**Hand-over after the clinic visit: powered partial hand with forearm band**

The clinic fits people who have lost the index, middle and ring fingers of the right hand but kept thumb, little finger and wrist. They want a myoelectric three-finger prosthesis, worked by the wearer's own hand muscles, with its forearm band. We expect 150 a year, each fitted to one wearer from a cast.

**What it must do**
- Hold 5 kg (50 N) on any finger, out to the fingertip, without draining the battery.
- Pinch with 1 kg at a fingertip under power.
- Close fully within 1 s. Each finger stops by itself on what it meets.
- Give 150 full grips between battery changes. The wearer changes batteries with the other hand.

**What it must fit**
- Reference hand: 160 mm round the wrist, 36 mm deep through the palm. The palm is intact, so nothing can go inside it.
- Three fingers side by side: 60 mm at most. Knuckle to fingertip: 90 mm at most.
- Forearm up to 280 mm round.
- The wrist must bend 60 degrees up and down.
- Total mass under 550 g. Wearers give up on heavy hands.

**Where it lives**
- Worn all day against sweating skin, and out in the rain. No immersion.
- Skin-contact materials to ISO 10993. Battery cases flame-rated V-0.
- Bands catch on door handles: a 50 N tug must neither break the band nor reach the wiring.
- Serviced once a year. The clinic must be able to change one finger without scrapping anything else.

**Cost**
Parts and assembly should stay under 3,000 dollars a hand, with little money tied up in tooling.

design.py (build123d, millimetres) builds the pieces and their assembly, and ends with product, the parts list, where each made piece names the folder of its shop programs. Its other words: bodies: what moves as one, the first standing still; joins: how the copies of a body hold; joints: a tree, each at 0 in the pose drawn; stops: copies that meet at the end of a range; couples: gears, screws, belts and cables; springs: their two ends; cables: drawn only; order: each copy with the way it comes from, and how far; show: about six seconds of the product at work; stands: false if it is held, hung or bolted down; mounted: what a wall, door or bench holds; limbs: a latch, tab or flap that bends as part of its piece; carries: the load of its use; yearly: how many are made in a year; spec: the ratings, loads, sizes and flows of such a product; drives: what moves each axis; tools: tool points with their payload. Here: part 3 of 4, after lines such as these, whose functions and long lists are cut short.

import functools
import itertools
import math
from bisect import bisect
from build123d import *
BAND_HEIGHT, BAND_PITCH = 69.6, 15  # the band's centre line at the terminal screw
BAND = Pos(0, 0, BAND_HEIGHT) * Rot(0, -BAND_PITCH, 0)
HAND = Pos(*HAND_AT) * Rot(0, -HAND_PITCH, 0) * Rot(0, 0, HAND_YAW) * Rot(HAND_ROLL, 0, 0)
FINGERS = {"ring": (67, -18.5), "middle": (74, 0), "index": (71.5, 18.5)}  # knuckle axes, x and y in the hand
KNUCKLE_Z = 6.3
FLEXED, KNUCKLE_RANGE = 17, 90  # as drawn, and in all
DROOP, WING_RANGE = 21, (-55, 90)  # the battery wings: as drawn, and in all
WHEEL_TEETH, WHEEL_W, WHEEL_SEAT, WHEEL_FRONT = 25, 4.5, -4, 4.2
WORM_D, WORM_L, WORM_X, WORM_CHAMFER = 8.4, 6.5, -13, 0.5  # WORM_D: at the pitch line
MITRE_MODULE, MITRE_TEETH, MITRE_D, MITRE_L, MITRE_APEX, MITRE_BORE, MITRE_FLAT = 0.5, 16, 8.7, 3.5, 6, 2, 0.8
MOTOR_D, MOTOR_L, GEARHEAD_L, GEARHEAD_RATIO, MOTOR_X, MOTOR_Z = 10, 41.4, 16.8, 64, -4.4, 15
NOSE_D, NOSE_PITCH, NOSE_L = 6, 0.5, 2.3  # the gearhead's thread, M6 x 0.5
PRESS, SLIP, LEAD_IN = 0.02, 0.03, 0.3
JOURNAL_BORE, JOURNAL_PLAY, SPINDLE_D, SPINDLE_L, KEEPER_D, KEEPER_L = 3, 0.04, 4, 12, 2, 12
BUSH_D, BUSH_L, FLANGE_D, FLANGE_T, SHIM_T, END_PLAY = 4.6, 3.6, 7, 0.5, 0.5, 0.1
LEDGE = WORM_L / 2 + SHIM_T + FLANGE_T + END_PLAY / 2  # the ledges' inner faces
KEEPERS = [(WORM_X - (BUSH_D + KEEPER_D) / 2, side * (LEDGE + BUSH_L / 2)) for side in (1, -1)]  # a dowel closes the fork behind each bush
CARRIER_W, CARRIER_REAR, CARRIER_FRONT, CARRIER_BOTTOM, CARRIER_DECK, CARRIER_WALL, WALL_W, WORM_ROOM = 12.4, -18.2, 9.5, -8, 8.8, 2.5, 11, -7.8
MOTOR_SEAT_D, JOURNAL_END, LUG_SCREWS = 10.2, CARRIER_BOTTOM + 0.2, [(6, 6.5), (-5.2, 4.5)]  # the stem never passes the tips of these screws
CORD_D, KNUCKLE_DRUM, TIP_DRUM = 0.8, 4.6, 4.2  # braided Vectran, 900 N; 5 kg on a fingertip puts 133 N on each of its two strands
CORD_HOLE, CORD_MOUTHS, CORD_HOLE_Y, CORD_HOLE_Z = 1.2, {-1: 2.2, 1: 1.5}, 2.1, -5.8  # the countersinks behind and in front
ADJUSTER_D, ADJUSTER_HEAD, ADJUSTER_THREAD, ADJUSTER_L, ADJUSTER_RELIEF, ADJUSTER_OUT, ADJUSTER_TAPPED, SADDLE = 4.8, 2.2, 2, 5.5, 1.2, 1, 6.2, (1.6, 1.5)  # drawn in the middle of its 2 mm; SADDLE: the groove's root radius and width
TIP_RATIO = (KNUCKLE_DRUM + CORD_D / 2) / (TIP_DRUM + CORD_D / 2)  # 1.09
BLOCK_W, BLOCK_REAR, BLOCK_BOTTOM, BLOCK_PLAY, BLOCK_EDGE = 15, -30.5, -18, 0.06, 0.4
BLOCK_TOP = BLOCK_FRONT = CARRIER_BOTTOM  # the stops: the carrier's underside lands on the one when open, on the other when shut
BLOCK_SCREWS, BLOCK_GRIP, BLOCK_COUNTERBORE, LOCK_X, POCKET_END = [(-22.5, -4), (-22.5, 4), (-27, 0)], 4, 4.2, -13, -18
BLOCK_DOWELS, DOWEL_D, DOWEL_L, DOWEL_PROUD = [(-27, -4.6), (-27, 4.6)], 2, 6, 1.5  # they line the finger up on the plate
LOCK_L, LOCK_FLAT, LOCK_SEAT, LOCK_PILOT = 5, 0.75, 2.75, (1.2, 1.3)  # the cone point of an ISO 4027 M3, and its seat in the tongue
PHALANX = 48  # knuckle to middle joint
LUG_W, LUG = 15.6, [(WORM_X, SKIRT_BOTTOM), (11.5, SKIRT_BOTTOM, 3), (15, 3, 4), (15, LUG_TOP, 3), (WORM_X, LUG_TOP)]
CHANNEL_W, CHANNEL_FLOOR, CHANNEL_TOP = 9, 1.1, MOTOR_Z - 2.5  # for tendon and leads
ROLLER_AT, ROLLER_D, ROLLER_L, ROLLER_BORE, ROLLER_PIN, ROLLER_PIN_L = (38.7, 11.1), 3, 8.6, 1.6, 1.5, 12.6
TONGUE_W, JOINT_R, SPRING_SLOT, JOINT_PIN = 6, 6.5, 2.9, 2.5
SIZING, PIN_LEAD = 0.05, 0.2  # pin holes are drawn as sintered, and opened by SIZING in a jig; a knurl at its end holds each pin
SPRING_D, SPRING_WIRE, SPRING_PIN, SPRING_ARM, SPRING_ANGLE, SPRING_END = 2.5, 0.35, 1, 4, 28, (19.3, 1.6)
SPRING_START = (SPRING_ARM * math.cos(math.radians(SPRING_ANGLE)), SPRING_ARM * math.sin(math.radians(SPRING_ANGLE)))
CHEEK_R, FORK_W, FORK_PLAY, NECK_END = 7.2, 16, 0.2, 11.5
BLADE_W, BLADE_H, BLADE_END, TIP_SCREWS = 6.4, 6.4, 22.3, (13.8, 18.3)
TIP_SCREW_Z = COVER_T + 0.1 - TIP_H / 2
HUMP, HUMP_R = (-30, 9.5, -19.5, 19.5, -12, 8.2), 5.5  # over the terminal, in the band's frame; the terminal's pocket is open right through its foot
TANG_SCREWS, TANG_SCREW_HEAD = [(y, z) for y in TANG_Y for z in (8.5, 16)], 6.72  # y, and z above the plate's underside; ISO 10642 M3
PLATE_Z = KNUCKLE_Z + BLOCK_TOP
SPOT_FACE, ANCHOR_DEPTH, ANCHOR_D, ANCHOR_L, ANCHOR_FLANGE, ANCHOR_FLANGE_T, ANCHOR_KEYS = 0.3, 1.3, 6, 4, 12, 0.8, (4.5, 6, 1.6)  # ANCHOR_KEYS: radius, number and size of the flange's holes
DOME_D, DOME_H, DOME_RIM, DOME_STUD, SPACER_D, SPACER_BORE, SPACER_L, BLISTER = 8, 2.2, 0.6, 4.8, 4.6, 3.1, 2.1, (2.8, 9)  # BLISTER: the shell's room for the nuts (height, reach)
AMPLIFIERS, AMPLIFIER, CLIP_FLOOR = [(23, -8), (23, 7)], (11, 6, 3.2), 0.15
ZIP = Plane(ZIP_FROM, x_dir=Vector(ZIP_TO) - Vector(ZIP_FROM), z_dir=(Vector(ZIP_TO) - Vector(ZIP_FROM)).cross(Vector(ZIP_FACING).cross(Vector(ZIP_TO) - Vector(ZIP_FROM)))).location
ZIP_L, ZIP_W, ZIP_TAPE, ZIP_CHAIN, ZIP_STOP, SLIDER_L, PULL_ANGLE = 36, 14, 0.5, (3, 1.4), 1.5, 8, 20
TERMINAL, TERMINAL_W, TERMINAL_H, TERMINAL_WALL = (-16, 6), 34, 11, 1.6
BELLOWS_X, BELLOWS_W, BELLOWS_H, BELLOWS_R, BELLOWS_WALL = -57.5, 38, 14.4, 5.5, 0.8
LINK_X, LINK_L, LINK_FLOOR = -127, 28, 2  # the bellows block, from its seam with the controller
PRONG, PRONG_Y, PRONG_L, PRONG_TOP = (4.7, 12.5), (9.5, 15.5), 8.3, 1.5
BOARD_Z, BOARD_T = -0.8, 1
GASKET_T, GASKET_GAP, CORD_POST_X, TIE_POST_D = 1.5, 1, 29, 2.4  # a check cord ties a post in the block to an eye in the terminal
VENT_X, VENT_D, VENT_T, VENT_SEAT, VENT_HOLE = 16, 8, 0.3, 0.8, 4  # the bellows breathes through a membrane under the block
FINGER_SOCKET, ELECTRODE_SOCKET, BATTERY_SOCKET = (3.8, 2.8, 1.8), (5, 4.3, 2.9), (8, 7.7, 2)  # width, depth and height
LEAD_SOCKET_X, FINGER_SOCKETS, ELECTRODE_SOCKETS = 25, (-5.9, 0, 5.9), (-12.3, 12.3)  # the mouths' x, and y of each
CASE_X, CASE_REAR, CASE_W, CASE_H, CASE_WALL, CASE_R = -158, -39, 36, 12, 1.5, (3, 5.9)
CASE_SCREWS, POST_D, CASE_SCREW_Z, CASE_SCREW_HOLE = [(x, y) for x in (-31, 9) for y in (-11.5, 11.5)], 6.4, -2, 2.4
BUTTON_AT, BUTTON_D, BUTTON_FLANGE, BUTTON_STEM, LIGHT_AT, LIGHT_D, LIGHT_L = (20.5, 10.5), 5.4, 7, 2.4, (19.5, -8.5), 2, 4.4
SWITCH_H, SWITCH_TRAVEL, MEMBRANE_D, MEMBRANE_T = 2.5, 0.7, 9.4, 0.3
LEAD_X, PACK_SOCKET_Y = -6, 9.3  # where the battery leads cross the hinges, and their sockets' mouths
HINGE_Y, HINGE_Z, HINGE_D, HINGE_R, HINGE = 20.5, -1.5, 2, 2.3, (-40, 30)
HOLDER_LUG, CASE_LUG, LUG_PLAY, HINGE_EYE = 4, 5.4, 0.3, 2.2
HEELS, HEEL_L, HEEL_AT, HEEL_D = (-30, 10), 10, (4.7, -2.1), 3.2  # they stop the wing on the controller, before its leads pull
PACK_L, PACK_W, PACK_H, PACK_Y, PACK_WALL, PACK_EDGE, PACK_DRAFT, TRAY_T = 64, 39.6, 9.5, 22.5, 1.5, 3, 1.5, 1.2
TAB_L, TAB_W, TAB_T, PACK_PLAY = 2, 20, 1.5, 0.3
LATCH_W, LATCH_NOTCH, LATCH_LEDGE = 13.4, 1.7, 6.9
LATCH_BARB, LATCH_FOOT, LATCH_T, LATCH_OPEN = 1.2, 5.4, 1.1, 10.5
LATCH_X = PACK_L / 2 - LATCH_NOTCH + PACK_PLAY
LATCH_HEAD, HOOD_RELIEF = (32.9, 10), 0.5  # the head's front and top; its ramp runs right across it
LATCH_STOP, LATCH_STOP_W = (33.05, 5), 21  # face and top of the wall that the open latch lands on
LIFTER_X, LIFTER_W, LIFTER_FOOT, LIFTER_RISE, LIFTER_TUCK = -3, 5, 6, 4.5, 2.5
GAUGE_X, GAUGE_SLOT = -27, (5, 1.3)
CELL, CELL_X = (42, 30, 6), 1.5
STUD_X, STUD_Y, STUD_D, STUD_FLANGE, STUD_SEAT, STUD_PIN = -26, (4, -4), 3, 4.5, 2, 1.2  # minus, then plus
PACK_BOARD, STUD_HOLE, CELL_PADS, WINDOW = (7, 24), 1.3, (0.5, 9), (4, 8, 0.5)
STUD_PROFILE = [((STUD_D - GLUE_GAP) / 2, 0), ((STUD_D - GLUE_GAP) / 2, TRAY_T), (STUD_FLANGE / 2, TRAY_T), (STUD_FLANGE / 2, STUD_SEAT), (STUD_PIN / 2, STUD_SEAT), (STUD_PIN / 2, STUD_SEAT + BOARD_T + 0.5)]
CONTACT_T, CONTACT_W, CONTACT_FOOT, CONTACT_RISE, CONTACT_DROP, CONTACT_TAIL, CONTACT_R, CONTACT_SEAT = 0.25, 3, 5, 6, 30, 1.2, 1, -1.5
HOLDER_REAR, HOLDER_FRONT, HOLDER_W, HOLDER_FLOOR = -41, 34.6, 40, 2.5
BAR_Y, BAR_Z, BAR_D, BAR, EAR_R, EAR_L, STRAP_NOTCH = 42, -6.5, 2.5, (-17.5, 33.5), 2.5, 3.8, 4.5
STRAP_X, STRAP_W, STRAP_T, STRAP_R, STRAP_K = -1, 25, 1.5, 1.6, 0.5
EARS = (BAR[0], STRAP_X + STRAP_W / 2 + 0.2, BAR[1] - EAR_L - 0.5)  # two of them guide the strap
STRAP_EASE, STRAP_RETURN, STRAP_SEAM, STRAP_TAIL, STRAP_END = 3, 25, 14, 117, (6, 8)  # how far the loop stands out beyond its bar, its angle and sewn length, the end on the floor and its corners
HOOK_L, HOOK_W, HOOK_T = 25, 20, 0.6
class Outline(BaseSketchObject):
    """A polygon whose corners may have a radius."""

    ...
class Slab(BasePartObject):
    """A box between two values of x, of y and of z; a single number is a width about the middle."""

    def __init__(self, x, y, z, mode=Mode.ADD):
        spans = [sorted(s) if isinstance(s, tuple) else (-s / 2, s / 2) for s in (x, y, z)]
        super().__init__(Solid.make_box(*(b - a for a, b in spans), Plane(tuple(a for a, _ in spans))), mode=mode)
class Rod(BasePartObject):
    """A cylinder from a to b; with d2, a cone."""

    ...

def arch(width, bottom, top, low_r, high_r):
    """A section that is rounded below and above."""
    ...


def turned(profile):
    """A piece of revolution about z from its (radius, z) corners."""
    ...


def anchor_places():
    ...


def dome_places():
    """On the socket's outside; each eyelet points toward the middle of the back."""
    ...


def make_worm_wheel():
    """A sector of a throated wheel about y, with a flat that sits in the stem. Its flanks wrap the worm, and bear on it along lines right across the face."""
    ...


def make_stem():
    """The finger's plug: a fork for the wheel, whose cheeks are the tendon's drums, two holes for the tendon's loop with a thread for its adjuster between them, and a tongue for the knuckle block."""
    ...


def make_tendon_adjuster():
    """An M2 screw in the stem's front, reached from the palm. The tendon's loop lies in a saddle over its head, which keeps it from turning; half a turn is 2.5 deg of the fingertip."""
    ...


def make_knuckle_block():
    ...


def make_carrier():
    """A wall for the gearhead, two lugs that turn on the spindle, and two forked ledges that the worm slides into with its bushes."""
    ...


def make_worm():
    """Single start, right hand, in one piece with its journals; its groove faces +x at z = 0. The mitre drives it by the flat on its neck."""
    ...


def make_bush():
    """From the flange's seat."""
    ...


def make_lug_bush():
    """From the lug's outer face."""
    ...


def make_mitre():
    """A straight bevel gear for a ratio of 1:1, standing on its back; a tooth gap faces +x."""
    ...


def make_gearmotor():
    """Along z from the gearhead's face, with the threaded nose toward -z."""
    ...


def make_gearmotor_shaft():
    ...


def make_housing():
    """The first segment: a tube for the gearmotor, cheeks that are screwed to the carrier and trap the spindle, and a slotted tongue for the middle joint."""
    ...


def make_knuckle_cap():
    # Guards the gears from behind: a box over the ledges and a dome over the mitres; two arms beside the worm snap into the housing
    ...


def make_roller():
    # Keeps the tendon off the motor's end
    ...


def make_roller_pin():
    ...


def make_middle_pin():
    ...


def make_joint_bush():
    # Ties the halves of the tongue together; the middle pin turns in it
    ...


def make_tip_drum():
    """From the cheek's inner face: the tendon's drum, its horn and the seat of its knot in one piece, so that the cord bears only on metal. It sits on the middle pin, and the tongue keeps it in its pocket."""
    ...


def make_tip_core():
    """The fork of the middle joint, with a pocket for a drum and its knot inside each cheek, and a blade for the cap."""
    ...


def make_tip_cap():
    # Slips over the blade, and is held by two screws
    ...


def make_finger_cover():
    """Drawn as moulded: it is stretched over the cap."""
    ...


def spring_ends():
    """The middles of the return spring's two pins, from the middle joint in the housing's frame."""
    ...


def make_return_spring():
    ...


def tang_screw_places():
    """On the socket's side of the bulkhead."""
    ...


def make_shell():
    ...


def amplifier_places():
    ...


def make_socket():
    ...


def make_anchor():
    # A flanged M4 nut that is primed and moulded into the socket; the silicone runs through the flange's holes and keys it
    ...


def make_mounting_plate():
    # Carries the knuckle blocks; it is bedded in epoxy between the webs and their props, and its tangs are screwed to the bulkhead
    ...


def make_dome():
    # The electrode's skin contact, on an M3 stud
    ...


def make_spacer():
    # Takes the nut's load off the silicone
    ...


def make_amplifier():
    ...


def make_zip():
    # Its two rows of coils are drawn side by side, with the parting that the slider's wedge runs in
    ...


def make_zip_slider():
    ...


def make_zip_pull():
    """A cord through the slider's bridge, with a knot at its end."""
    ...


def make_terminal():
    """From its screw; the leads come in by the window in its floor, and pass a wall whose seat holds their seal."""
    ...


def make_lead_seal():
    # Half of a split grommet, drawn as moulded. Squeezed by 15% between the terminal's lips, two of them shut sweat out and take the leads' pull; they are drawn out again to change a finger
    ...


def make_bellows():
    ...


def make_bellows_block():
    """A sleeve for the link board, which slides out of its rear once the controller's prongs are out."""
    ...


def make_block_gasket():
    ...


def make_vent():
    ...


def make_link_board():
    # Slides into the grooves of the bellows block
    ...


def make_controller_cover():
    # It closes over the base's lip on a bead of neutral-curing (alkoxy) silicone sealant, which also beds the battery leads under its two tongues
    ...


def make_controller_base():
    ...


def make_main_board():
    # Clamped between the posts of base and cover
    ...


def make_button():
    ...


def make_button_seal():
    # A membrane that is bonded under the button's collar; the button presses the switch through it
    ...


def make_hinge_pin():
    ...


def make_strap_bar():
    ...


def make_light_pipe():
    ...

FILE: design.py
# ================================================================ battery wings
def make_holder_left():
    """From its hinge pin. The pack's tab goes under the hood, and a latch on a springy foot hooks its front."""
    hood, front, arm, foot = -PACK_L / 2 - PACK_PLAY, PACK_L / 2 + 0.4, LATCH_X, LATCH_X - LATCH_FOOT
    barb, catch = arm - PACK_PLAY - LATCH_BARB, LATCH_LEDGE + PACK_PLAY  # the barb's underside is a wedge that takes up the tolerance, too flat to cam out
    with BuildPart() as tray:
        with BuildSketch(Plane.YZ.offset(HOLDER_REAR)):
            Outline(arch(HOLDER_W, -HOLDER_FLOOR, PACK_H, 2.2, 3.4))
        extrude(amount=HOLDER_FRONT - HOLDER_REAR)
        fillet(tray.faces().sort_by(Axis.X)[0].edges(), 2)
        with BuildSketch(Plane.XY.offset(-HOLDER_FLOOR)):
            Outline([(HOLDER_REAR, -HOLDER_W / 2, 4), (HOLDER_FRONT, -HOLDER_W / 2, 5), (HOLDER_FRONT, HOLDER_W / 2, 5), (HOLDER_REAR, HOLDER_W / 2, 4)])
        extrude(amount=15, mode=Mode.INTERSECT)
        with BuildSketch(Plane.XZ):  # the hood leans back, so that the pack can tilt
            Outline([(hood, 0), (front, 0), (front, 2.5), (HOLDER_FRONT, 2.5), (HOLDER_FRONT, PACK_H), (hood - HOOD_RELIEF, PACK_H), (hood, TAB_T + PACK_PLAY)])
        extrude(amount=HOLDER_W, both=True, mode=Mode.SUBTRACT)
        Slab((hood - TAB_L - 0.3, hood), TAB_W + 2 * PACK_PLAY, (0, TAB_T + PACK_PLAY), mode=Mode.SUBTRACT)
        Slab((HOLDER_REAR + 2, hood), HOLDER_W - 7, (TAB_T + 1.8, PACK_H - 1.6), mode=Mode.SUBTRACT)
        Slab((foot, LATCH_STOP[0]), LATCH_W + 1.6, (-HOLDER_FLOOR, 15), mode=Mode.SUBTRACT)
        with BuildSketch(Plane.YZ.offset(LATCH_STOP[0])):
            Outline(arch(LATCH_STOP_W, 0, LATCH_STOP[1], 0, 2.4))
        extrude(amount=HOLDER_FRONT - LATCH_STOP[0])
        with BuildSketch(Plane.XZ):
            Outline([(foot, -HOLDER_FLOOR), (arm + LATCH_T, -HOLDER_FLOOR, LATCH_T + 0.6), (arm + LATCH_T, LATCH_LEDGE - 0.5), (LATCH_HEAD[0], LATCH_LEDGE + 0.7), (*LATCH_HEAD, 0.4), (arm + 0.3, PACK_H - 0.3, 2),
                     (barb, catch + 0.3), (barb, catch), (arm, LATCH_LEDGE - 0.08), (arm, LATCH_T - HOLDER_FLOOR, 0.6), (foot, LATCH_T - HOLDER_FLOOR)])
        extrude(amount=LATCH_W / 2, both=True)
        for x0, x1, top in ((LIFTER_X - 0.2, LIFTER_X + LIFTER_TUCK, CONTACT_SEAT + 0.5), (LIFTER_X + LIFTER_TUCK, foot - 1.5, 0)):  # the lifter's foot is tucked under the floor
            Slab((x0, x1), LIFTER_W + 0.4, (CONTACT_SEAT, top), mode=Mode.SUBTRACT)
        for y in STUD_Y:  # seats of the contacts, and the way of their leads
            Slab((STUD_X - 3, LEAD_X + 2), (y - CONTACT_W / 2 - 0.2, y + CONTACT_W / 2 + 0.2), (CONTACT_SEAT, 0), mode=Mode.SUBTRACT)
        Slab((LEAD_X - 3.5, LEAD_X + 2), (-HOLDER_W, max(STUD_Y)), (CONTACT_SEAT, 0), mode=Mode.SUBTRACT)
        Slab((LEAD_X - 3.5, LEAD_X + 5.5), (-HOLDER_W, 5 - HOLDER_W / 2), 2 * HOLDER_FLOOR, mode=Mode.SUBTRACT)
    with BuildPart() as holder:
        with Locations((0, PACK_Y, 0)):
            add(tray.part)
        for x in (HINGE[0], HINGE[1] - HOLDER_LUG):
            Rod(2 * HINGE_R, (x, 0, 0), (x + HOLDER_LUG, 0, 0))
            Slab((x, x + HOLDER_LUG), (0, 7), (-HINGE_R, 0))
        for x in HEELS:
            Rod(HEEL_D, (x, *HEEL_AT), (x + HEEL_L, *HEEL_AT))
        Rod(HINGE_D - SIZING, (HINGE[0], 0, 0), (HINGE[1], 0, 0), mode=Mode.SUBTRACT)
        Slab((EARS[0] + EAR_L, EARS[1]), (BAR_Y - STRAP_NOTCH, BAR_Y + 1), (-HOLDER_FLOOR, 0), mode=Mode.SUBTRACT)  # room to thread the strap
        for x in EARS:
            Rod(2 * EAR_R, (x, BAR_Y, BAR_Z), (x + EAR_L, BAR_Y, BAR_Z))
            with BuildSketch(Plane.YZ.offset(x)):
                Outline([(BAR_Y - 1.8, BAR_Z - 1.8), (BAR_Y + 1.8, BAR_Z + 1.8), (BAR_Y - 3, -0.2), (BAR_Y - 9, -0.2)])
            extrude(amount=EAR_L, dir=(1, 0, 0))
        Rod(BAR_D - SIZING, (BAR[0], BAR_Y, BAR_Z), (BAR[1], BAR_Y, BAR_Z), mode=Mode.SUBTRACT)
    return holder.part


def make_holder_right():
    return mirror(make_holder_left(), Plane.XZ)


def pack_outline(inset, notch=None):
    """The battery's plan; with notch, how far it stands back round the latch."""
    x, y, half = PACK_L / 2 - inset, PACK_W / 2 - inset, LATCH_W / 2 + 0.3 + inset
    bay = [(x, -half, 0.4), (x - notch, -half, 0.4), (x - notch, half, 0.4), (x, half, 0.4)] if notch else []
    return [(-x, -y, 0.5), (x, -y, 4.6 - inset), *bay, (x, y, 4.6 - inset), (-x, y, 0.5)]


def make_battery_lid():
    lean = math.tan(math.radians(PACK_DRAFT))
    with BuildPart() as lid:
        for wall, mode in ((0, Mode.ADD), (PACK_WALL, Mode.SUBTRACT)):
            with BuildPart(mode=mode) as cup:
                x, y, top = PACK_L / 2 - wall, PACK_W / 2 - wall, PACK_H - wall
                with BuildSketch():
                    Outline([(-x, -y), (x, -y, 4.6 - wall), (x, y, 4.6 - wall), (-x, y)])
                extrude(amount=top, taper=PACK_DRAFT)
                fillet(cup.faces().sort_by(Axis.Z)[-1].edges().sort_by(Axis.X)[1:], PACK_EDGE - wall)
                notch, ledge, half = x - LATCH_NOTCH, x - LATCH_NOTCH - LATCH_BARB - 0.5, LATCH_W / 2 + 0.3 + wall
                for back, z0, z1 in ((notch, 0, PACK_H), (ledge, LATCH_LEDGE - wall, PACK_H)):
                    for z in (z0, z1):
                        with BuildSketch(Plane.XY.offset(z)):
                            Outline([(back - z * lean, -half - z * lean), (PACK_L, -half - z * lean), (PACK_L, half + z * lean), (back - z * lean, half + z * lean)])
                    loft(mode=Mode.SUBTRACT)
        with BuildSketch():
            Outline(pack_outline(PACK_WALL - 0.5, LATCH_NOTCH))
        extrude(amount=TRAY_T, mode=Mode.SUBTRACT)  # the step that the tray is welded into
        Slab((-PACK_L / 2 - TAB_L, -PACK_L / 2 + 0.5), TAB_W, (0, TAB_T))
        with BuildSketch(Plane.XY.offset(PACK_H)):
            with Locations((GAUGE_X, 0)):
                SlotOverall(*GAUGE_SLOT, rotation=90)
        extrude(amount=-PACK_WALL, mode=Mode.SUBTRACT)
    return lid.part


def make_battery_tray():
    # The pack's floor
    with BuildPart() as tray:
        with BuildSketch():
            Outline(pack_outline(PACK_WALL - 0.45, LATCH_NOTCH))
        extrude(amount=TRAY_T)
        with BuildSketch(Plane.XY.offset(TRAY_T)):
            with Locations(*[(CELL_X, side * (CELL[1] / 2 + 0.9), 0) for side in (-1, 1)]):
                Rectangle(CELL[0] - 8, TRAY_T)
        extrude(amount=1.5, taper=PACK_DRAFT)
        with Locations(*[(STUD_X, y) for y in STUD_Y]):
            Hole(STUD_D / 2)
    return tray.part


def make_battery_stud():
    # The pack's gold contact; its pin is soldered into the pack board
    return turned([(0, 0), *STUD_PROFILE, (0, STUD_PROFILE[-1][1])])


def make_pack_board():
    # Joins cell and studs, and lights the slot when the cell runs low
    with BuildPart() as board:
        with BuildSketch():
            RectangleRounded(*PACK_BOARD, 1)
        extrude(amount=BOARD_T)
        with Locations(*[(0, y) for y in STUD_Y]):
            Hole(STUD_HOLE / 2)
    return board.part


def make_cell():
    length, width, thick = CELL
    with BuildPart() as cell:
        Slab((4.5 - length / 2, length / 2), width, (0, thick))
        fillet(cell.edges().filter_by(Axis.X), 1.6)
        Slab((-length / 2, 4.5 - length / 2), width - 2, (1, 4.5))  # its protection board
    return cell.part


def make_gauge_window():
    # Shuts the slot from inside
    with BuildPart() as window:
        with BuildSketch():
            RectangleRounded(*WINDOW[:2], 0.5)
        extrude(amount=WINDOW[2])
    return window.part


def strip(path, thickness):
    """The side view of a strip, from its underside's start at the origin along +x: a path of lengths and (angle, inner radius) bends, which turn up if positive."""
    place, low, high = Location(), [], []
    for step in path:
        if isinstance(step, tuple):
            angle, radius = step
            centre = Pos(0, radius + thickness if angle > 0 else -radius)
            stations = [place * centre * Rot(0, 0, angle * k / 2) * centre.inverse() for k in range(3)]
        else:
            stations = [place, place * Pos(step, 0)]
        for edges, up in ((low, 0), (high, thickness)):
            points = [(station * Pos(0, up)).position for station in stations]
            edges.append(Edge.make_three_point_arc(*points) if len(points) == 3 else Edge.make_line(*points))
        place = stations[-1]
    return Face(Wire([*low, *high, Edge.make_line((0, 0), (0, thickness)), Edge.make_line(place.position, (place * Pos(0, thickness)).position)]))


CONTACT_LIFT = -CONTACT_SEAT - CONTACT_T - (2 * CONTACT_R + CONTACT_T) * (1 - math.cos(math.radians(CONTACT_RISE)))
CONTACT_PATH = [CONTACT_FOOT, (CONTACT_RISE, CONTACT_R), CONTACT_LIFT / math.sin(math.radians(CONTACT_RISE)), (-CONTACT_RISE - CONTACT_DROP, CONTACT_R), CONTACT_TAIL]
CONTACT_CREST = CONTACT_FOOT + CONTACT_PATH[2] * math.cos(math.radians(CONTACT_RISE)) + (2 * CONTACT_R + CONTACT_T) * math.sin(math.radians(CONTACT_RISE))


def make_contact():
    # A leaf that presses on the pack's stud
    with BuildPart() as contact:
        with BuildSketch(Plane.XZ):
            add(strip(CONTACT_PATH, CONTACT_T))
        extrude(amount=CONTACT_W / 2, both=True)
    return contact.part


LIFTER_LIFT = -CONTACT_SEAT - CONTACT_T - (2 * CONTACT_R + CONTACT_T) * (1 - math.cos(math.radians(LIFTER_RISE)))
LIFTER_PATH = [LIFTER_FOOT, (LIFTER_RISE, CONTACT_R), LIFTER_LIFT / math.sin(math.radians(LIFTER_RISE)), (-LIFTER_RISE - CONTACT_DROP, CONTACT_R), CONTACT_TAIL]


def make_lifter():
    # A leaf that raises the pack's nose 3 mm, clear of the barb, when the latch is pushed
    with BuildPart() as lifter:
        with BuildSketch(Plane.XZ):
            add(strip(LIFTER_PATH, CONTACT_T))
        extrude(amount=LIFTER_W / 2, both=True)
    return lifter.part


# The strap, from below its bar: x runs across the forearm, y toward the elbow. It is folded once under the band
STRAP_BAR = (Pos(0, -HINGE_Y, HINGE_Z) * Rot(DROOP, 0, 0) * Pos(0, -BAR_Y, BAR_Z)).position
STRAP = BAND * Pos(CASE_X + STRAP_X, STRAP_BAR.Y - STRAP_EASE, STRAP_BAR.Z - STRAP_R - STRAP_T) * Rot(0, 0, 90)
FOLD_SHIFT = math.pi * (STRAP_R + STRAP_K * STRAP_T) / math.sqrt(2)
FOLD_X, FOLD_Z = STRAP_EASE - STRAP_BAR.Y - FOLD_SHIFT, 2 * STRAP_R + STRAP_T
RETURN_L = (2 * STRAP_R * math.cos(math.radians(STRAP_RETURN)) - STRAP_T * (1 - math.cos(math.radians(STRAP_RETURN))) - 0.05) / math.sin(math.radians(STRAP_RETURN))
LOOP_PATH = [(180, STRAP_R), STRAP_EASE, (STRAP_RETURN, STRAP_R), RETURN_L, (-STRAP_RETURN, STRAP_R), STRAP_SEAM]
SAG_R = 20
SAG_L = ((STRAP * Pos(0, FOLD_SHIFT, FOLD_Z)).position.Z - (SAG_R + STRAP_T) * (1 - math.cos(math.radians(BAND_PITCH)))) / math.sin(math.radians(BAND_PITCH))
TAIL = Pos(FOLD_X + FOLD_SHIFT, FOLD_SHIFT, FOLD_Z) * Rot(0, 0, 90)
TAIL_ON_FLOOR = TAIL * Pos(SAG_L, 0, SAG_R + STRAP_T) * Rot(0, -BAND_PITCH, 0) * Pos(0, 0, -SAG_R - STRAP_T)


def make_strap():
    """Sewn in a loop round one bar; in use its end goes round the forearm, through the other bar and back onto itself."""
    half = STRAP_W / 2
    axis = Axis((FOLD_X, 0, STRAP_R + STRAP_T), (1, 1, 0))
    start = Wire.make_polygon([(FOLD_X - half, -half, 0), (FOLD_X + half, half, 0), (FOLD_X + half, half, STRAP_T), (FOLD_X - half, -half, STRAP_T)])
    fold = Solid.make_loft([Pos(FOLD_SHIFT * k / 12, FOLD_SHIFT * k / 12) * start.rotate(axis, -15 * k) for k in range(13)])
    with BuildPart() as tail:
        with BuildSketch(Plane.XZ):
            with Locations((half, 0)):
                add(strip([SAG_L - half, (BAND_PITCH, SAG_R), 1], STRAP_T))
        extrude(amount=half, both=True)
        with BuildSketch():
            Outline([(-half, half), (half, -half), (half, half)])
        extrude(amount=STRAP_T)
    with BuildPart() as strap:
        with BuildSketch():
            Outline([(0, -half), (FOLD_X - half, -half), (FOLD_X + half, half), (0, half)])
        extrude(amount=STRAP_T)
        with BuildSketch(Plane.XZ.rotated((0, 0, 180))):
            add(strip(LOOP_PATH, STRAP_T))
        extrude(amount=half, both=True)
        add(fold)
        add(TAIL * tail.part)
        with BuildSketch(Plane(TAIL_ON_FLOOR)):
            Outline([(1, -half), *strap_end(STRAP_TAIL), (1, half)])
        extrude(amount=STRAP_T)
    return strap.part


def strap_end(x):
    half, (back, side) = STRAP_W / 2, STRAP_END
    return [(x - back, -half, 2), (x, side - half, 6), (x, half - side, 6), (x - back, half, 2)]


def make_hook_patch():
    with BuildPart() as patch:
        with BuildSketch():
            RectangleRounded(HOOK_L, HOOK_W, 2)
        extrude(amount=HOOK_T)
    return patch.part


# ================================================================ standard parts
def make_screw(d, length, head, socket):
    """head: its (radius, z) corners from the shank outward; socket: across flats and depth of the hexagon."""
    top = head[-1][1]
    with BuildPart() as screw:
        add(turned([(0, -length), (0.385 * d, -length), (d / 2, 0.12 * d - length), *head, (0, top)]))
        with BuildSketch(Plane.XY.offset(top)):
            RegularPolygon(socket[0] / 2, 6, major_radius=False)
        extrude(amount=-socket[1], mode=Mode.SUBTRACT)
    return screw.part


def make_button_screw(length):
    return make_screw(4, length, [(2, 0), (3.8, 0), (3.8, 0.35), (3, 1.6, 3), (1.55, 2.2)], (2.5, 1.3))


def make_countersunk_screw(d, length, head_d):
    return make_screw(d, length, [(d / 2, (d - head_d) / 2), (head_d / 2, 0)], (0.6 * d, 0.4 * d))


def make_cap_screw():
    return make_screw(2, 6, [(1, 0), (1.9, 0), (1.9, 1.8), (1.75, 2)], (1.5, 1.1))


def make_set_screw():
    with BuildPart() as screw:
        add(turned([(0, -LOCK_L), (LOCK_FLAT / 2, -LOCK_L), (1.5, 1.5 - LOCK_FLAT / 2 - LOCK_L), (1.5, 0), (0, 0)]))
        with BuildSketch():
            RegularPolygon(0.75, 6, major_radius=False)
        extrude(amount=-2, mode=Mode.SUBTRACT)
    return screw.part


def make_tapping_screw():
    with BuildPart() as screw:
        add(turned([(0, -6.5), (0.2, -6.5), (1.1, -4.75), (1.1, 0), (2.1, 0), (2.1, 1.05), (1.4, 1.8), (0, 1.8)]))
        with PolarLocations(0, 2, angular_range=180):
            Slab(2.2, 0.5, (0.85, 2), mode=Mode.SUBTRACT)
    return screw.part


def make_dowel(d, length):
    return turned([(0, 0), (0.4 * d, 0), (d / 2, 0.1 * d), (d / 2, length - 0.1 * d), (0.4 * d, length), (0, length)])


def make_ring(bore, d, z0, z1):
    return turned([(bore / 2, z0), (d / 2, z0), (d / 2, z1), (bore / 2, z1)])


def make_thin_nut():
    with BuildPart() as nut:
        with BuildSketch():
            RegularPolygon(2.75, 6, major_radius=False)
            Circle(1.5, mode=Mode.SUBTRACT)
        extrude(amount=1.5)
    return nut.part


def make_eyelet():
    with BuildPart() as eyelet:
        with BuildSketch():
            Circle(2.75)
            SlotCenterPoint((3, 0), (5.3, 0), 2.2)
            Circle(1.6, mode=Mode.SUBTRACT)
        extrude(amount=0.3)
    return eyelet.part


def make_lead_socket(width, depth, height):
    """A side-entry board socket with its mouth at x = 0, facing +x; a rib keys the plug."""
    with BuildPart() as socket:
        Slab((-depth, 0), width, (0, height))
        Slab((-0.7 * depth, 0), width - 1, (0.4, height - 0.4), mode=Mode.SUBTRACT)
        Slab((-0.7 * depth, 0), 0.5, (0.4, 0.7))
    return socket.part


def make_lead_plug(width, depth, height):
    with BuildPart() as plug:
        Slab((-0.7 * depth, 0), width - 1 + PRESS, (0.4, height - 0.4))
        Slab((0, 1.8), width, (0.3, height - 0.3))
        Slab((-0.7 * depth, 0), 0.6, (0.4, 0.75), mode=Mode.SUBTRACT)
    return plug.part


def make_link_connector(male):
    """Two rows of five at 1.27 mm, with the mating face at x = 0."""
    pins = [(0, 1.27 * column, 1.55 + 0.635 * row) for column in range(-2, 3) for row in (-1, 1)]
    with BuildPart() as connector:
        Slab((0.1, 3.2) if male else (-5.9, -0.1), 6.4, (0, 3.1))
        with Locations(*pins):
            Slab((-3, 0.1), 0.4, 0.4, mode=Mode.ADD if male else Mode.SUBTRACT)
    return connector.part


def make_switch():
    with BuildPart() as switch:
        Slab(4.7, 3.5, (0, 1.7))
        Rod(2.05, (0, 0, 0.4), (0, 0, 1.7), mode=Mode.SUBTRACT)
    return switch.part


def make_switch_plunger():
    return turned([(0, 0.4 + SWITCH_TRAVEL), (1, 0.4 + SWITCH_TRAVEL), (1, SWITCH_H), (0, SWITCH_H)])


# ================================================================ where everything sits
KNUCKLES = [HAND * Pos(x, y, KNUCKLE_Z) for x, y in FINGERS.values()]
PHALANGES = [knuckle * Rot(0, FLEXED, 0) for knuckle in KNUCKLES]
TIPS = [phalanx * Pos(PHALANX, 0, MOTOR_Z) * Rot(0, FLEXED * TIP_RATIO, 0) for phalanx in PHALANGES]
WORM = Pos(WORM_X, 0, 0) * Rot(0, 0, WHEEL_TEETH * FLEXED)
MOTOR = Plane((MOTOR_X, 0, MOTOR_Z), x_dir=(0, 0, -1), z_dir=(1, 0, 0)).location
MOTOR_SHAFT = MOTOR * Rot(0, 0, WHEEL_TEETH * FLEXED - 180 / MITRE_TEETH)
FLIP, ALONG_X, ALONG_Y = Rot(180, 0, 0), Rot(0, 90, 0), Rot(-90, 0, 0)
ADJUSTER = Pos(KNUCKLE_DRUM + ADJUSTER_OUT, 0, CORD_HOLE_Z) * ALONG_X * Rot(0, 0, 90)
MITRES = [WORM * Pos(0, 0, MOTOR_Z - MITRE_APEX), MOTOR_SHAFT * Pos(0, 0, WORM_X + MITRE_APEX - MOTOR_X) * FLIP]
SPRING = Pos(PHALANX, 0, MOTOR_Z) * Plane(spring_ends()[0], z_dir=spring_ends()[1] - spring_ends()[0]).location * Pos(0, 0, SPRING_PIN / 2)
ANCHOR_SEATS, DOME_SEATS, AMPLIFIER_SEATS = ([HAND * place for place in places] for places in (anchor_places(), dome_places(), amplifier_places()))
SLIDER_TRAVEL = ZIP_L - 2 * ZIP_STOP - SLIDER_L
SLIDER = HAND * ZIP * Pos(ZIP_STOP + SLIDER_L / 2 + SLIDER_TRAVEL, 0, 0)
LINK, CASE = BAND * Pos(LINK_X, 0, 0), BAND * Pos(CASE_X, 0, 0)
BOARD_TOP = BOARD_Z + BOARD_T
FINGER_MOUTHS, ELECTRODE_MOUTHS = ([LINK * Pos(LEAD_SOCKET_X, y, BOARD_TOP) for y in ys] for ys in (FINGER_SOCKETS, ELECTRODE_SOCKETS))
SIDES = {"left": 1, "right": -1}
BATTERY_MOUTHS = [CASE * Pos(LEAD_X, side * PACK_SOCKET_Y, BOARD_Z) * Rot(0, 0, side * 90) * FLIP for side in SIDES.values()]
WINGS = [CASE * Pos(0, side * HINGE_Y, HINGE_Z) * Rot(-side * DROOP, 0, 0) for side in SIDES.values()]
PACKS = [wing * Pos(0, side * PACK_Y, 0) for wing, side in zip(WINGS, SIDES.values())]
SWITCH = CASE * Pos(*BUTTON_AT, BOARD_TOP)


def pin_across(x, z, length):
    return Pos(x, -length / 2, z) * ALONG_Y


if __name__ == "__main__":
    block, stem, wheel, carrier, bush, lug_bush, worm, mitre = make_knuckle_block(), make_stem(), make_worm_wheel(), make_carrier(), make_bush(), make_lug_bush(), make_worm(), make_mitre()
    housing, cap, roller, core, tip_cap, cover, spring = make_housing(), make_knuckle_cap(), make_roller(), make_tip_core(), make_tip_cap(), make_finger_cover(), make_return_spring()
    anchor, dome, spacer, tray, lid, stud, contact = make_anchor(), make_dome(), make_spacer(), make_battery_tray(), make_battery_lid(), make_battery_stud(), make_contact()
    joint_bush, roller_pin, middle_pin, hinge_pin, strap_bar = make_joint_bush(), make_roller_pin(), make_middle_pin(), make_hinge_pin(), make_strap_bar()
    adjuster, drum, lead_seal = make_tendon_adjuster(), make_tip_drum(), make_lead_seal()
    assembly = Compound(children=[
        HAND * make_shell(),  # Shell-1
        HAND * make_socket(),  # Socket-1
        *[seat * Pos(0, 0, -ANCHOR_DEPTH) * anchor for seat in ANCHOR_SEATS],  # Anchor
        *[seat * Pos(0, 0, -SPOT_FACE) * make_button_screw(5) for seat in ANCHOR_SEATS],  # Anchor screw
        *[seat * Pos(0, 0, -SPACER_L) * dome for seat in DOME_SEATS],  # Dome
        *[seat * Pos(0, 0, -SPACER_L) * spacer for seat in DOME_SEATS],  # Dome spacer
        *[seat * make_ring(3.2, 7, 0, 0.5) for seat in DOME_SEATS],  # Spring washer
        *[seat * Pos(0, 0, 0.5) * make_eyelet() for seat in DOME_SEATS],  # Eyelet
        *[seat * Pos(0, 0, 0.8) * make_thin_nut() for seat in DOME_SEATS],  # Dome nut
        *[seat * Pos(0, 0, CLIP_FLOOR) * make_amplifier() for seat in AMPLIFIER_SEATS],  # Electrode amplifier
        HAND * ZIP * make_zip(),  # Zip-1
        SLIDER * make_zip_slider(),  # Zip slider-1
        SLIDER * Pos(1.5, 0, 3.8) * Rot(0, -PULL_ANGLE, 0) * make_zip_pull(),  # Zip pull-1
        HAND * Pos(0, 0, PLATE_Z) * make_mounting_plate(),  # Mounting plate-1
        *[HAND * place * make_countersunk_screw(3, 6, TANG_SCREW_HEAD) for place in tang_screw_places()],  # Tang screw
        *[knuckle * block for knuckle in KNUCKLES],  # Knuckle block
        *[knuckle * Pos(x, y, BLOCK_TOP - BLOCK_GRIP) * FLIP * make_cap_screw() for knuckle in KNUCKLES for x, y in BLOCK_SCREWS],  # Block screw
        *[knuckle * Pos(x, y, BLOCK_TOP + DOWEL_PROUD - DOWEL_L) * make_dowel(DOWEL_D, DOWEL_L) for knuckle in KNUCKLES for x, y in BLOCK_DOWELS],  # Block dowel
        *[knuckle * Pos(LOCK_X, 0, BLOCK_BOTTOM) * FLIP * make_set_screw() for knuckle in KNUCKLES],  # Lock screw
        *[knuckle * stem for knuckle in KNUCKLES],  # Stem
        *[knuckle * ADJUSTER * adjuster for knuckle in KNUCKLES],  # Tendon adjuster
        *[knuckle * wheel for knuckle in KNUCKLES],  # Worm wheel
        *[knuckle * pin_across(0, 0, SPINDLE_L) * make_dowel(SPINDLE_D, SPINDLE_L) for knuckle in KNUCKLES],  # Spindle
        *[phalanx * carrier for phalanx in PHALANGES],  # Worm carrier
        *[phalanx * Pos(WORM_X, 0, 0) * end * Pos(0, 0, LEDGE) * bush for phalanx in PHALANGES for end in (Rot(0, 0, 0), FLIP)],  # Bush
        *[phalanx * Pos(WORM_X, 0, 0) * end * Pos(0, 0, WORM_L / 2 + END_PLAY / 2) * make_ring(JOURNAL_BORE + 0.1, FLANGE_D, 0, SHIM_T) for phalanx in PHALANGES for end in (Rot(0, 0, 0), FLIP)],  # Thrust washer
        *[phalanx * WORM * worm for phalanx in PHALANGES],  # Worm
        *[phalanx * pin_across(*spot, KEEPER_L) * make_dowel(KEEPER_D, KEEPER_L) for phalanx in PHALANGES for spot in KEEPERS],  # Bush keeper
        *[phalanx * end * pin_across(0, 0, CARRIER_W) * lug_bush for phalanx in PHALANGES for end in (Rot(0, 0, 0), FLIP)],  # Lug bush
        *[phalanx * place * mitre for phalanx in PHALANGES for place in MITRES],  # Mitre gear
        *[phalanx * MOTOR * make_gearmotor() for phalanx in PHALANGES],  # Gearmotor
        *[phalanx * MOTOR_SHAFT * make_gearmotor_shaft() for phalanx in PHALANGES],  # Gearmotor shaft
        *[phalanx * housing for phalanx in PHALANGES],  # Finger housing
        *[phalanx * Pos(x, side * LUG_W / 2, z) * Rot(-side * 90, 0, 0) * make_countersunk_screw(2, 4, 4.48) for phalanx in PHALANGES for side in (-1, 1) for x, z in LUG_SCREWS],  # Lug screw
        *[phalanx * cap for phalanx in PHALANGES],  # Knuckle cap
        *[phalanx * pin_across(*ROLLER_AT, ROLLER_L) * roller for phalanx in PHALANGES],  # Roller
        *[phalanx * pin_across(*ROLLER_AT, ROLLER_PIN_L) * roller_pin for phalanx in PHALANGES],  # Roller pin
        *[phalanx * pin_across(PHALANX, MOTOR_Z, TONGUE_W) * joint_bush for phalanx in PHALANGES],  # Joint bush
        *[place * make_dowel(SPRING_PIN, 6) for phalanx, tip in zip(PHALANGES, TIPS) for place in (phalanx * Pos(PHALANX, 0, MOTOR_Z) * pin_across(*SPRING_START, 6), tip * pin_across(*SPRING_END, 6))],  # Spring pin
        *[phalanx * SPRING * spring for phalanx in PHALANGES],  # Return spring
        *[tip * core for tip in TIPS],  # Tip core

        *[tip * end * pin_across(0, 0, CHANNEL_W) * drum for tip in TIPS for end in (Rot(0, 0, 0), FLIP)],  # Tip drum
        *[tip * pin_across(0, 0, FORK_W) * middle_pin for tip in TIPS],  # Middle pin
        *[tip * tip_cap for tip in TIPS],  # Tip cap
        *[tip * Pos(x, 0, TIP_SCREW_Z) * FLIP * make_countersunk_screw(1.6, 5, 3) for tip in TIPS for x in TIP_SCREWS],  # Tip screw
        *[tip * cover for tip in TIPS],  # Finger cover
        BAND * make_terminal(),  # Terminal-1
        BAND * Pos(0, 0, TERMINAL_H / 2) * make_ring(4, 5, -6, 0),  # Terminal insert-1
        BAND * Pos(0, 0, HUMP[5] - SPOT_FACE) * make_button_screw(8),  # Terminal screw-1
        *[BAND * end * lead_seal for end in (Rot(0, 0, 0), FLIP)],  # Lead seal
        BAND * Pos(BELLOWS_X, 0, 0) * make_bellows(),  # Bellows-1
        LINK * make_bellows_block(),  # Bellows block-1
        LINK * Plane.YZ.offset(GASKET_GAP - GASKET_T).location * make_block_gasket(),  # Block gasket-1
        LINK * Pos(VENT_X, 0, VENT_SEAT - VENT_T - CASE_H / 2) * make_vent(),  # Vent-1
        LINK * Pos(0, 0, BOARD_Z) * make_link_board(),  # Link board-1
        *[mouth * make_lead_socket(*FINGER_SOCKET) for mouth in FINGER_MOUTHS],  # Finger socket
        *[mouth * make_lead_plug(*FINGER_SOCKET) for mouth in FINGER_MOUTHS],  # Finger plug
        *[mouth * make_lead_socket(*ELECTRODE_SOCKET) for mouth in ELECTRODE_MOUTHS],  # Electrode socket
        *[mouth * make_lead_plug(*ELECTRODE_SOCKET) for mouth in ELECTRODE_MOUTHS],  # Electrode plug
        LINK * Pos(0, 0, BOARD_TOP) * make_link_connector(True),  # Link header-1
        LINK * Pos(0, 0, BOARD_TOP) * make_link_connector(False),  # Link socket-1
        *[LINK * Pos(PRONG[0], side * PRONG[1], LINK_FLOOR - CASE_H / 2) * FLIP * make_ring(2.5, 3.5, -4, 0) for side in (-1, 1)],  # Prong insert
        *[LINK * Pos(PRONG[0], side * PRONG[1], -CASE_H / 2) * FLIP * make_countersunk_screw(2.5, 6, 5.6) for side in (-1, 1)],  # Prong screw
        CASE * make_controller_base(),  # Controller base-1
        CASE * make_controller_cover(),  # Controller cover-1
        CASE * Pos(0, 0, BOARD_Z) * make_main_board(),  # Main board-1
        *[CASE * Pos(x, y, CASE_SCREW_Z) * FLIP * make_tapping_screw() for x, y in CASE_SCREWS],  # Case screw
        *[mouth * make_lead_socket(*BATTERY_SOCKET) for mouth in BATTERY_MOUTHS],  # Battery socket
        *[mouth * make_lead_plug(*BATTERY_SOCKET) for mouth in BATTERY_MOUTHS],  # Battery plug
        SWITCH * make_switch(),  # Switch-1
        SWITCH * make_switch_plunger(),  # Switch plunger-1
        SWITCH * Pos(0, 0, SWITCH_H) * make_button_seal(),  # Button seal-1
        SWITCH * Pos(0, 0, SWITCH_H + MEMBRANE_T) * make_button(),  # Button-1
        CASE * Pos(*LIGHT_AT, CASE_H / 2 - LIGHT_L) * make_light_pipe(),  # Light pipe-1
        *[wing * Pos(HINGE[1], 0, 0) * ALONG_X * FLIP * hinge_pin for wing in WINGS],  # Hinge pin
        WINGS[0] * make_holder_left(),  # Left holder-1
        WINGS[1] * make_holder_right(),  # Right holder-1
        *[wing * Pos(BAR[0], side * BAR_Y, BAR_Z) * ALONG_X * strap_bar for wing, side in zip(WINGS, SIDES.values())],  # Strap bar
        *[pack * Pos(STUD_X + CONTACT_CREST, y, CONTACT_SEAT) * Rot(0, 0, 180) * contact for pack in PACKS for y in STUD_Y],  # Contact
        *[pack * Pos(LIFTER_X, 0, CONTACT_SEAT) * make_lifter() for pack in PACKS],  # Lifter
        *[pack * tray for pack in PACKS],  # Battery tray
        *[pack * Pos(STUD_X, y, 0) * stud for pack in PACKS for y in STUD_Y],  # Battery stud
        *[pack * Pos(CELL_X, 0, TRAY_T) * make_cell() for pack in PACKS],  # Cell
        *[pack * lid for pack in PACKS],  # Battery lid
        *[pack * Pos(STUD_X, 0, STUD_SEAT) * make_pack_board() for pack in PACKS],  # Pack board
        *[pack * Pos(GAUGE_X, 0, PACK_H - PACK_WALL - WINDOW[2]) * make_gauge_window() for pack in PACKS],  # Gauge window
        STRAP * make_strap(),  # Strap-1
        STRAP * TAIL_ON_FLOOR * Pos(STRAP_TAIL - STRAP_END[0] - HOOK_L / 2 - 2, 0, STRAP_T) * make_hook_patch(),  # Hook patch-1
    ])


# ================================================================ the product
X, Y, Z = (1, 0, 0), (0, 1, 0), (0, 0, 1)
BACK, RIGHT, DOWN = (-1, 0, 0), (0, -1, 0), (0, 0, -1)


def at(frame, *point):
    return [round(v, 3) for v in (frame * Pos(*point)).position]


def way(frame, direction):
    return [round(v, 5) for v in (frame * Pos(*direction)).position - frame.position]


def copies(name, each, number):
    """The copies of a piece that go with this finger, wing or seat; each has so many."""
    return [f"{name}-{each * (number - 1) + k + 1}" for k in range(each)]


def put(names, frame, direction, travel):
    return {"put": [names] if isinstance(names, str) else names, "from": way(frame, direction), "travel": travel}


def lead_in(names, frame, *moves):
    return {"put": [names] if isinstance(names, str) else names, "path": [way(frame, move) for move in moves]}


def group(name, first, *steps):
    return {"group": name, "steps": [{"put": [first] if isinstance(first, str) else first}, *steps]}


def cable(d, colour, *runs):
    """runs: a body, a frame and points in that frame."""
    points = [(body, Vector(at(frame, *p))) for body, frame, *spots in runs for p in spots]
    unit = [(b[1] - a[1]).normalized() for a, b in zip(points, points[1:])]
    return {"d": d, "finish": colour, "through": [[body, list(p), [round(v, 4) for v in (a + b).normalized()]] for (body, p), a, b in zip(points, unit[:1] + unit, unit + unit[-1:])]}


def made(name, material, finish, **more):
    return {name: {"folder": name.lower().replace(" ", "_"), "material": material, "finish": finish, **more}}


def bought(name, sold_as, finish=None, material=None, grams=None, **more):
    return {name: {"bought": sold_as, **{key: value for key, value in (("finish", finish), ("material", material), ("grams", grams)) if value}, **more}}


def thread(male, d, pitch, start, end):
    return {"male": male, "d": d, "pitch": pitch, "from": list(start), "to": list(end)}


BLACK, CASE_GREY, PACK_GREY = "#141416 plastic", "#353a34 plastic", "#6f6d78 plastic"
GEARMOTOR = f"planetary gear motor 10 mm, 4.5 V 1.5 W, {GEARHEAD_RATIO}:1, 460 rpm free, 0.14 N m and 2.1 A at stall, with leads"
pieces = {  # all screws and spring washers are A4 stainless, the M2 screws of class 80
    **made("Shell", "PA12", "#8c1f18 paint"),
    **made("Socket", "silicone", "#3f8f88 plastic"),
    **made("Anchor", "stainless steel 303", "stainless steel", threads=[thread(False, 4, 0.7, (0, 0, 0), (0, 0, -ANCHOR_L))]),
    **made("Dome", "titanium grade 2", "titanium", threads=[thread(True, 3, 0.5, (0, 0, DOME_STUD), (0, 0, SPACER_L))]),
    **made("Dome spacer", "acetal (POM)", "white plastic"),
    **made("Mounting plate", "stainless steel 304", "stainless steel"),
    **made("Knuckle block", "aluminium 7075-T6", "black anodised"),
    **made("Stem", "stainless steel 303", "stainless steel"),
    **made("Tendon adjuster", "brass C360", "brass", threads=[thread(True, ADJUSTER_THREAD, 0.4, (0, 0, -ADJUSTER_L), (0, 0, -ADJUSTER_RELIEF))]),
    **made("Worm wheel", "bronze CuNi15Sn8", "bronze"),  # drawn and aged, yields at about 900 MPa
    **made("Worm carrier", "aluminium 7075-T6", "black anodised"),
    **made("Bush", "phosphor bronze", "bronze"),
    **made("Worm", "stainless steel 420", "steel"),
    **made("Lug bush", "phosphor bronze", "bronze"),
    **made("Mitre gear", "stainless steel 420", "steel"),  # hardened
    **made("Finger housing", "PA12", BLACK),
    **made("Knuckle cap", "PA12", BLACK),
    **made("Roller", "brass C360", "brass"),
    **made("Roller pin", "stainless steel 303", "blackened steel"),
    **made("Middle pin", "stainless steel 303", "blackened steel"),
    **made("Joint bush", "phosphor bronze", "bronze"),
    **made("Return spring", "stainless steel 304", "stainless steel"),
    **made("Tip core", "PA12", BLACK),
    **made("Tip drum", "brass C360", "brass"),
    **made("Tip cap", "PA12", BLACK),
    **made("Finger cover", "silicone", BLACK),
    **made("Terminal", "PA12", "#2f2b2d plastic"),
    **made("Bellows", "rubber EPDM", "black rubber"),
    **made("Bellows block", "PA12", "#14151f plastic"),
    **made("Lead seal", "silicone", "black rubber"),
    **made("Block gasket", "foam", "black rubber"),  # closed-cell EPDM
    **made("Link board", "FR4", "green plastic"),
    **made("Controller base", "PA12", CASE_GREY),
    **made("Controller cover", "PA12", CASE_GREY),
    **made("Main board", "FR4", "green plastic"),
    **made("Button", "acetal (POM)", CASE_GREY),
    **made("Button seal", "rubber EPDM", "black rubber"),
    **made("Light pipe", "acrylic", "clear"),
    **made("Hinge pin", "stainless steel 304", "stainless steel"),
    **made("Left holder", "PA12", CASE_GREY),
    **made("Right holder", "PA12", CASE_GREY),
    **made("Strap bar", "stainless steel 304", "stainless steel"),
    **made("Contact", "phosphor bronze", "gold", flexible=True),
    **made("Lifter", "stainless spring steel 301", "stainless steel", flexible=True),
    **made("Battery tray", "PC-ABS V0", PACK_GREY),
    **made("Battery lid", "PC-ABS V0", PACK_GREY),
    **made("Battery stud", "brass C360", "gold"),
    **made("Pack board", "FR4", "green plastic"),
    **made("Gauge window", "polycarbonate V0", "clear"),
    **made("Strap", "fabric", "#0c0c0c fabric"),
    **bought("Anchor screw", "ISO7380 M4x5", "stainless steel"),
    **bought("Terminal screw", "ISO7380 M4x8", "stainless steel"),
    **bought("Terminal insert", "INSERT M4x6"),
    **bought("Spring washer", "DIN137 M3", "stainless steel"),
    **bought("Eyelet", "short solder tag M3, 9 mm", "tin", "brass", 0.06),
    **bought("Dome nut", "ISO4035 M3", "stainless steel"),
    **bought("Electrode amplifier", "remote EMG electrode amplifier, potted, 3.3 V 2 mA", BLACK, "epoxy", 1.5),
    **bought("Zip", "coil zip no. 3, closed end, with locking slider", "#3f8f88 plastic", "polyester", 0.4),
    **bought("Zip slider", "coil zip no. 3, closed end, with locking slider", "nickel", "zinc", 0.6),
    **bought("Zip pull", "cord zip pull", "black fabric", "cord", 0.1),
    **bought("Tang screw", "ISO10642 M3x6", "stainless steel"),
    **bought("Block screw", "ISO4762 M2x6", "stainless steel"),
    **bought("Block dowel", "ISO2338 2x6", "stainless steel"),
    **bought("Lock screw", "set screw with cone point ISO 4027 M3 x 5, with locking patch", "steel", "stainless steel", 0.2, threads=[thread(True, 3, 0.5, (0, 0, 0), (0, 0, 1.5 - LOCK_FLAT / 2 - LOCK_L))]),
    **bought("Spindle", "hardened dowel pin 4 m6 x 12, stainless, ISO 8734", "steel", "hardened stainless steel", 1.18),
    **bought("Bush keeper", "hardened dowel pin 2 m6 x 12, stainless, ISO 8734", "steel", "hardened stainless steel", 0.3),
    **bought("Thrust washer", "thrust washer of bronze-filled PTFE, 3.1 x 7 x 0.5", "#5b4632 plastic", "PTFE", 0.05),
    **bought("Gearmotor", GEARMOTOR, "steel", "steel", 14.8, threads=[thread(True, NOSE_D, NOSE_PITCH, (0, 0, 0), (0, 0, -NOSE_L))]),
    **bought("Gearmotor shaft", GEARMOTOR, "steel", "steel", 0.2),
    **bought("Lug screw", "ISO10642 M2x4", "stainless steel"),
    **bought("Spring pin", "ISO2338 1x6", "stainless steel"),
    **bought("Tip screw", "countersunk screw for plastics 1.6 x 5", "steel", "stainless steel", 0.08, threads=[thread(True, 1.6, -0.64, (0, 0, -0.7), (0, 0, -5))]),
    **bought("Vent", "self-adhesive vent, 8 mm, IP67: a microporous membrane on a polyester backing", "black fabric", "polyester", 0.02),
    **bought("Finger socket", "Hirose DF52-2S-0.8H socket, 2 ways, 2.5 A", "white plastic", "PA6", 0.1),
    **bought("Finger plug", "Hirose DF52-2P-0.8C plug, 2 ways, 2.5 A", "white plastic", "PA6", 0.05),
    **bought("Electrode socket", "JST SM03B-SRSS-TB socket, 3 ways", "white plastic", "PA6", 0.1),
    **bought("Electrode plug", "JST SHR-03V-S plug, 3 ways", "white plastic", "PA6", 0.05),
    **bought("Link header", "pin header 2 x 5, 1.27 mm, right angle, 3 A a pin", BLACK, "PA6", 0.2),
    **bought("Link socket", "pin socket 2 x 5, 1.27 mm, right angle, 3 A a pin", BLACK, "PA6", 0.3),
    **bought("Prong insert", "INSERT M2.5x4"),
    **bought("Prong screw", "ISO10642 M2.5x6", "stainless steel"),
    **bought("Case screw", "TAPPING 2.2x6.5", "stainless steel"),
    **bought("Battery socket", "Molex Pico-Lock 205338-0002 socket, 2 ways, 6.5 A", BLACK, "PA6", 0.2),
    **bought("Battery plug", "Molex Pico-Lock 205341-0202 plug, 2 ways, 6.5 A", BLACK, "PA6", 0.1),
    **bought("Switch", "tactile switch EVQP2, 0.7 mm travel", BLACK, "PA6", 0.05),
    **bought("Switch plunger", "tactile switch EVQP2, 0.7 mm travel", BLACK, "PA6", 0.01),
    **bought("Cell", "lithium polymer pouch cell 603040, 6 x 30 x 42, 3.7 V 800 mAh, 10 C, with protection board and thermistor", "aluminium", "lithium polymer", 15),
    **bought("Hook patch", "hook tape 20 mm", "#0c0c0c fabric", "fabric", 0.2),
}

bodies, joints, couples, drives, springs, stops, tools, limbs, cables = {"hand": []}, [], [], [], [], [], [], [], []
# The fingers' machine screws and the gearheads' noses go in with threadlocker, and the mitres and the worms' bushes with retaining compound.
# The case screws and the prong screws get neutral-curing silicone sealant under their heads.
# The gears lie open toward the palm, so they get only a thin film of clear, waterproof PTFE grease (friction 0.1), renewed at the yearly service.
joins = [["Mounting plate-1", "Shell-1", "glue"], ["Zip-1", "Socket-1", "overmould"], ["Zip pull-1", "Zip slider-1", "linked"], ["Terminal insert-1", "Terminal-1", "press"],
         ["Bellows-1", "Terminal-1", "glue"], ["Bellows-1", "Bellows block-1", "glue"], ["Link header-1", "Link board-1", "solder"], ["Link socket-1", "Main board-1", "solder"], ["Link header-1", "Link socket-1", "press"],
         ["Switch-1", "Main board-1", "solder"], ["Light pipe-1", "Controller cover-1", "glue"], ["Button seal-1", "Controller cover-1", "glue"], ["Block gasket-1", "Bellows block-1", "glue"],
         ["Vent-1", "Bellows block-1", "glue"], ["Hook patch-1", "Strap-1", "sew"], ["Controller cover-1", "Controller base-1", "glue"],  # the last is the bead of neutral-curing silicone sealant
         *[[anchor, "Socket-1", "overmould"] for anchor in copies("Anchor", 4, 1)], *[[amplifier, "Socket-1", "clamp"] for amplifier in copies("Electrode amplifier", 2, 1)],
         *[[insert, "Controller base-1", "press"] for insert in copies("Prong insert", 2, 1)]]
for kind, count, board in (("Finger", 3, "Link board-1"), ("Electrode", 2, "Link board-1"), ("Battery", 2, "Main board-1")):
    joins += [join for n in range(1, count + 1) for join in ([f"{kind} socket-{n}", board, "solder"], [f"{kind} plug-{n}", f"{kind} socket-{n}", "press"])]
order = []
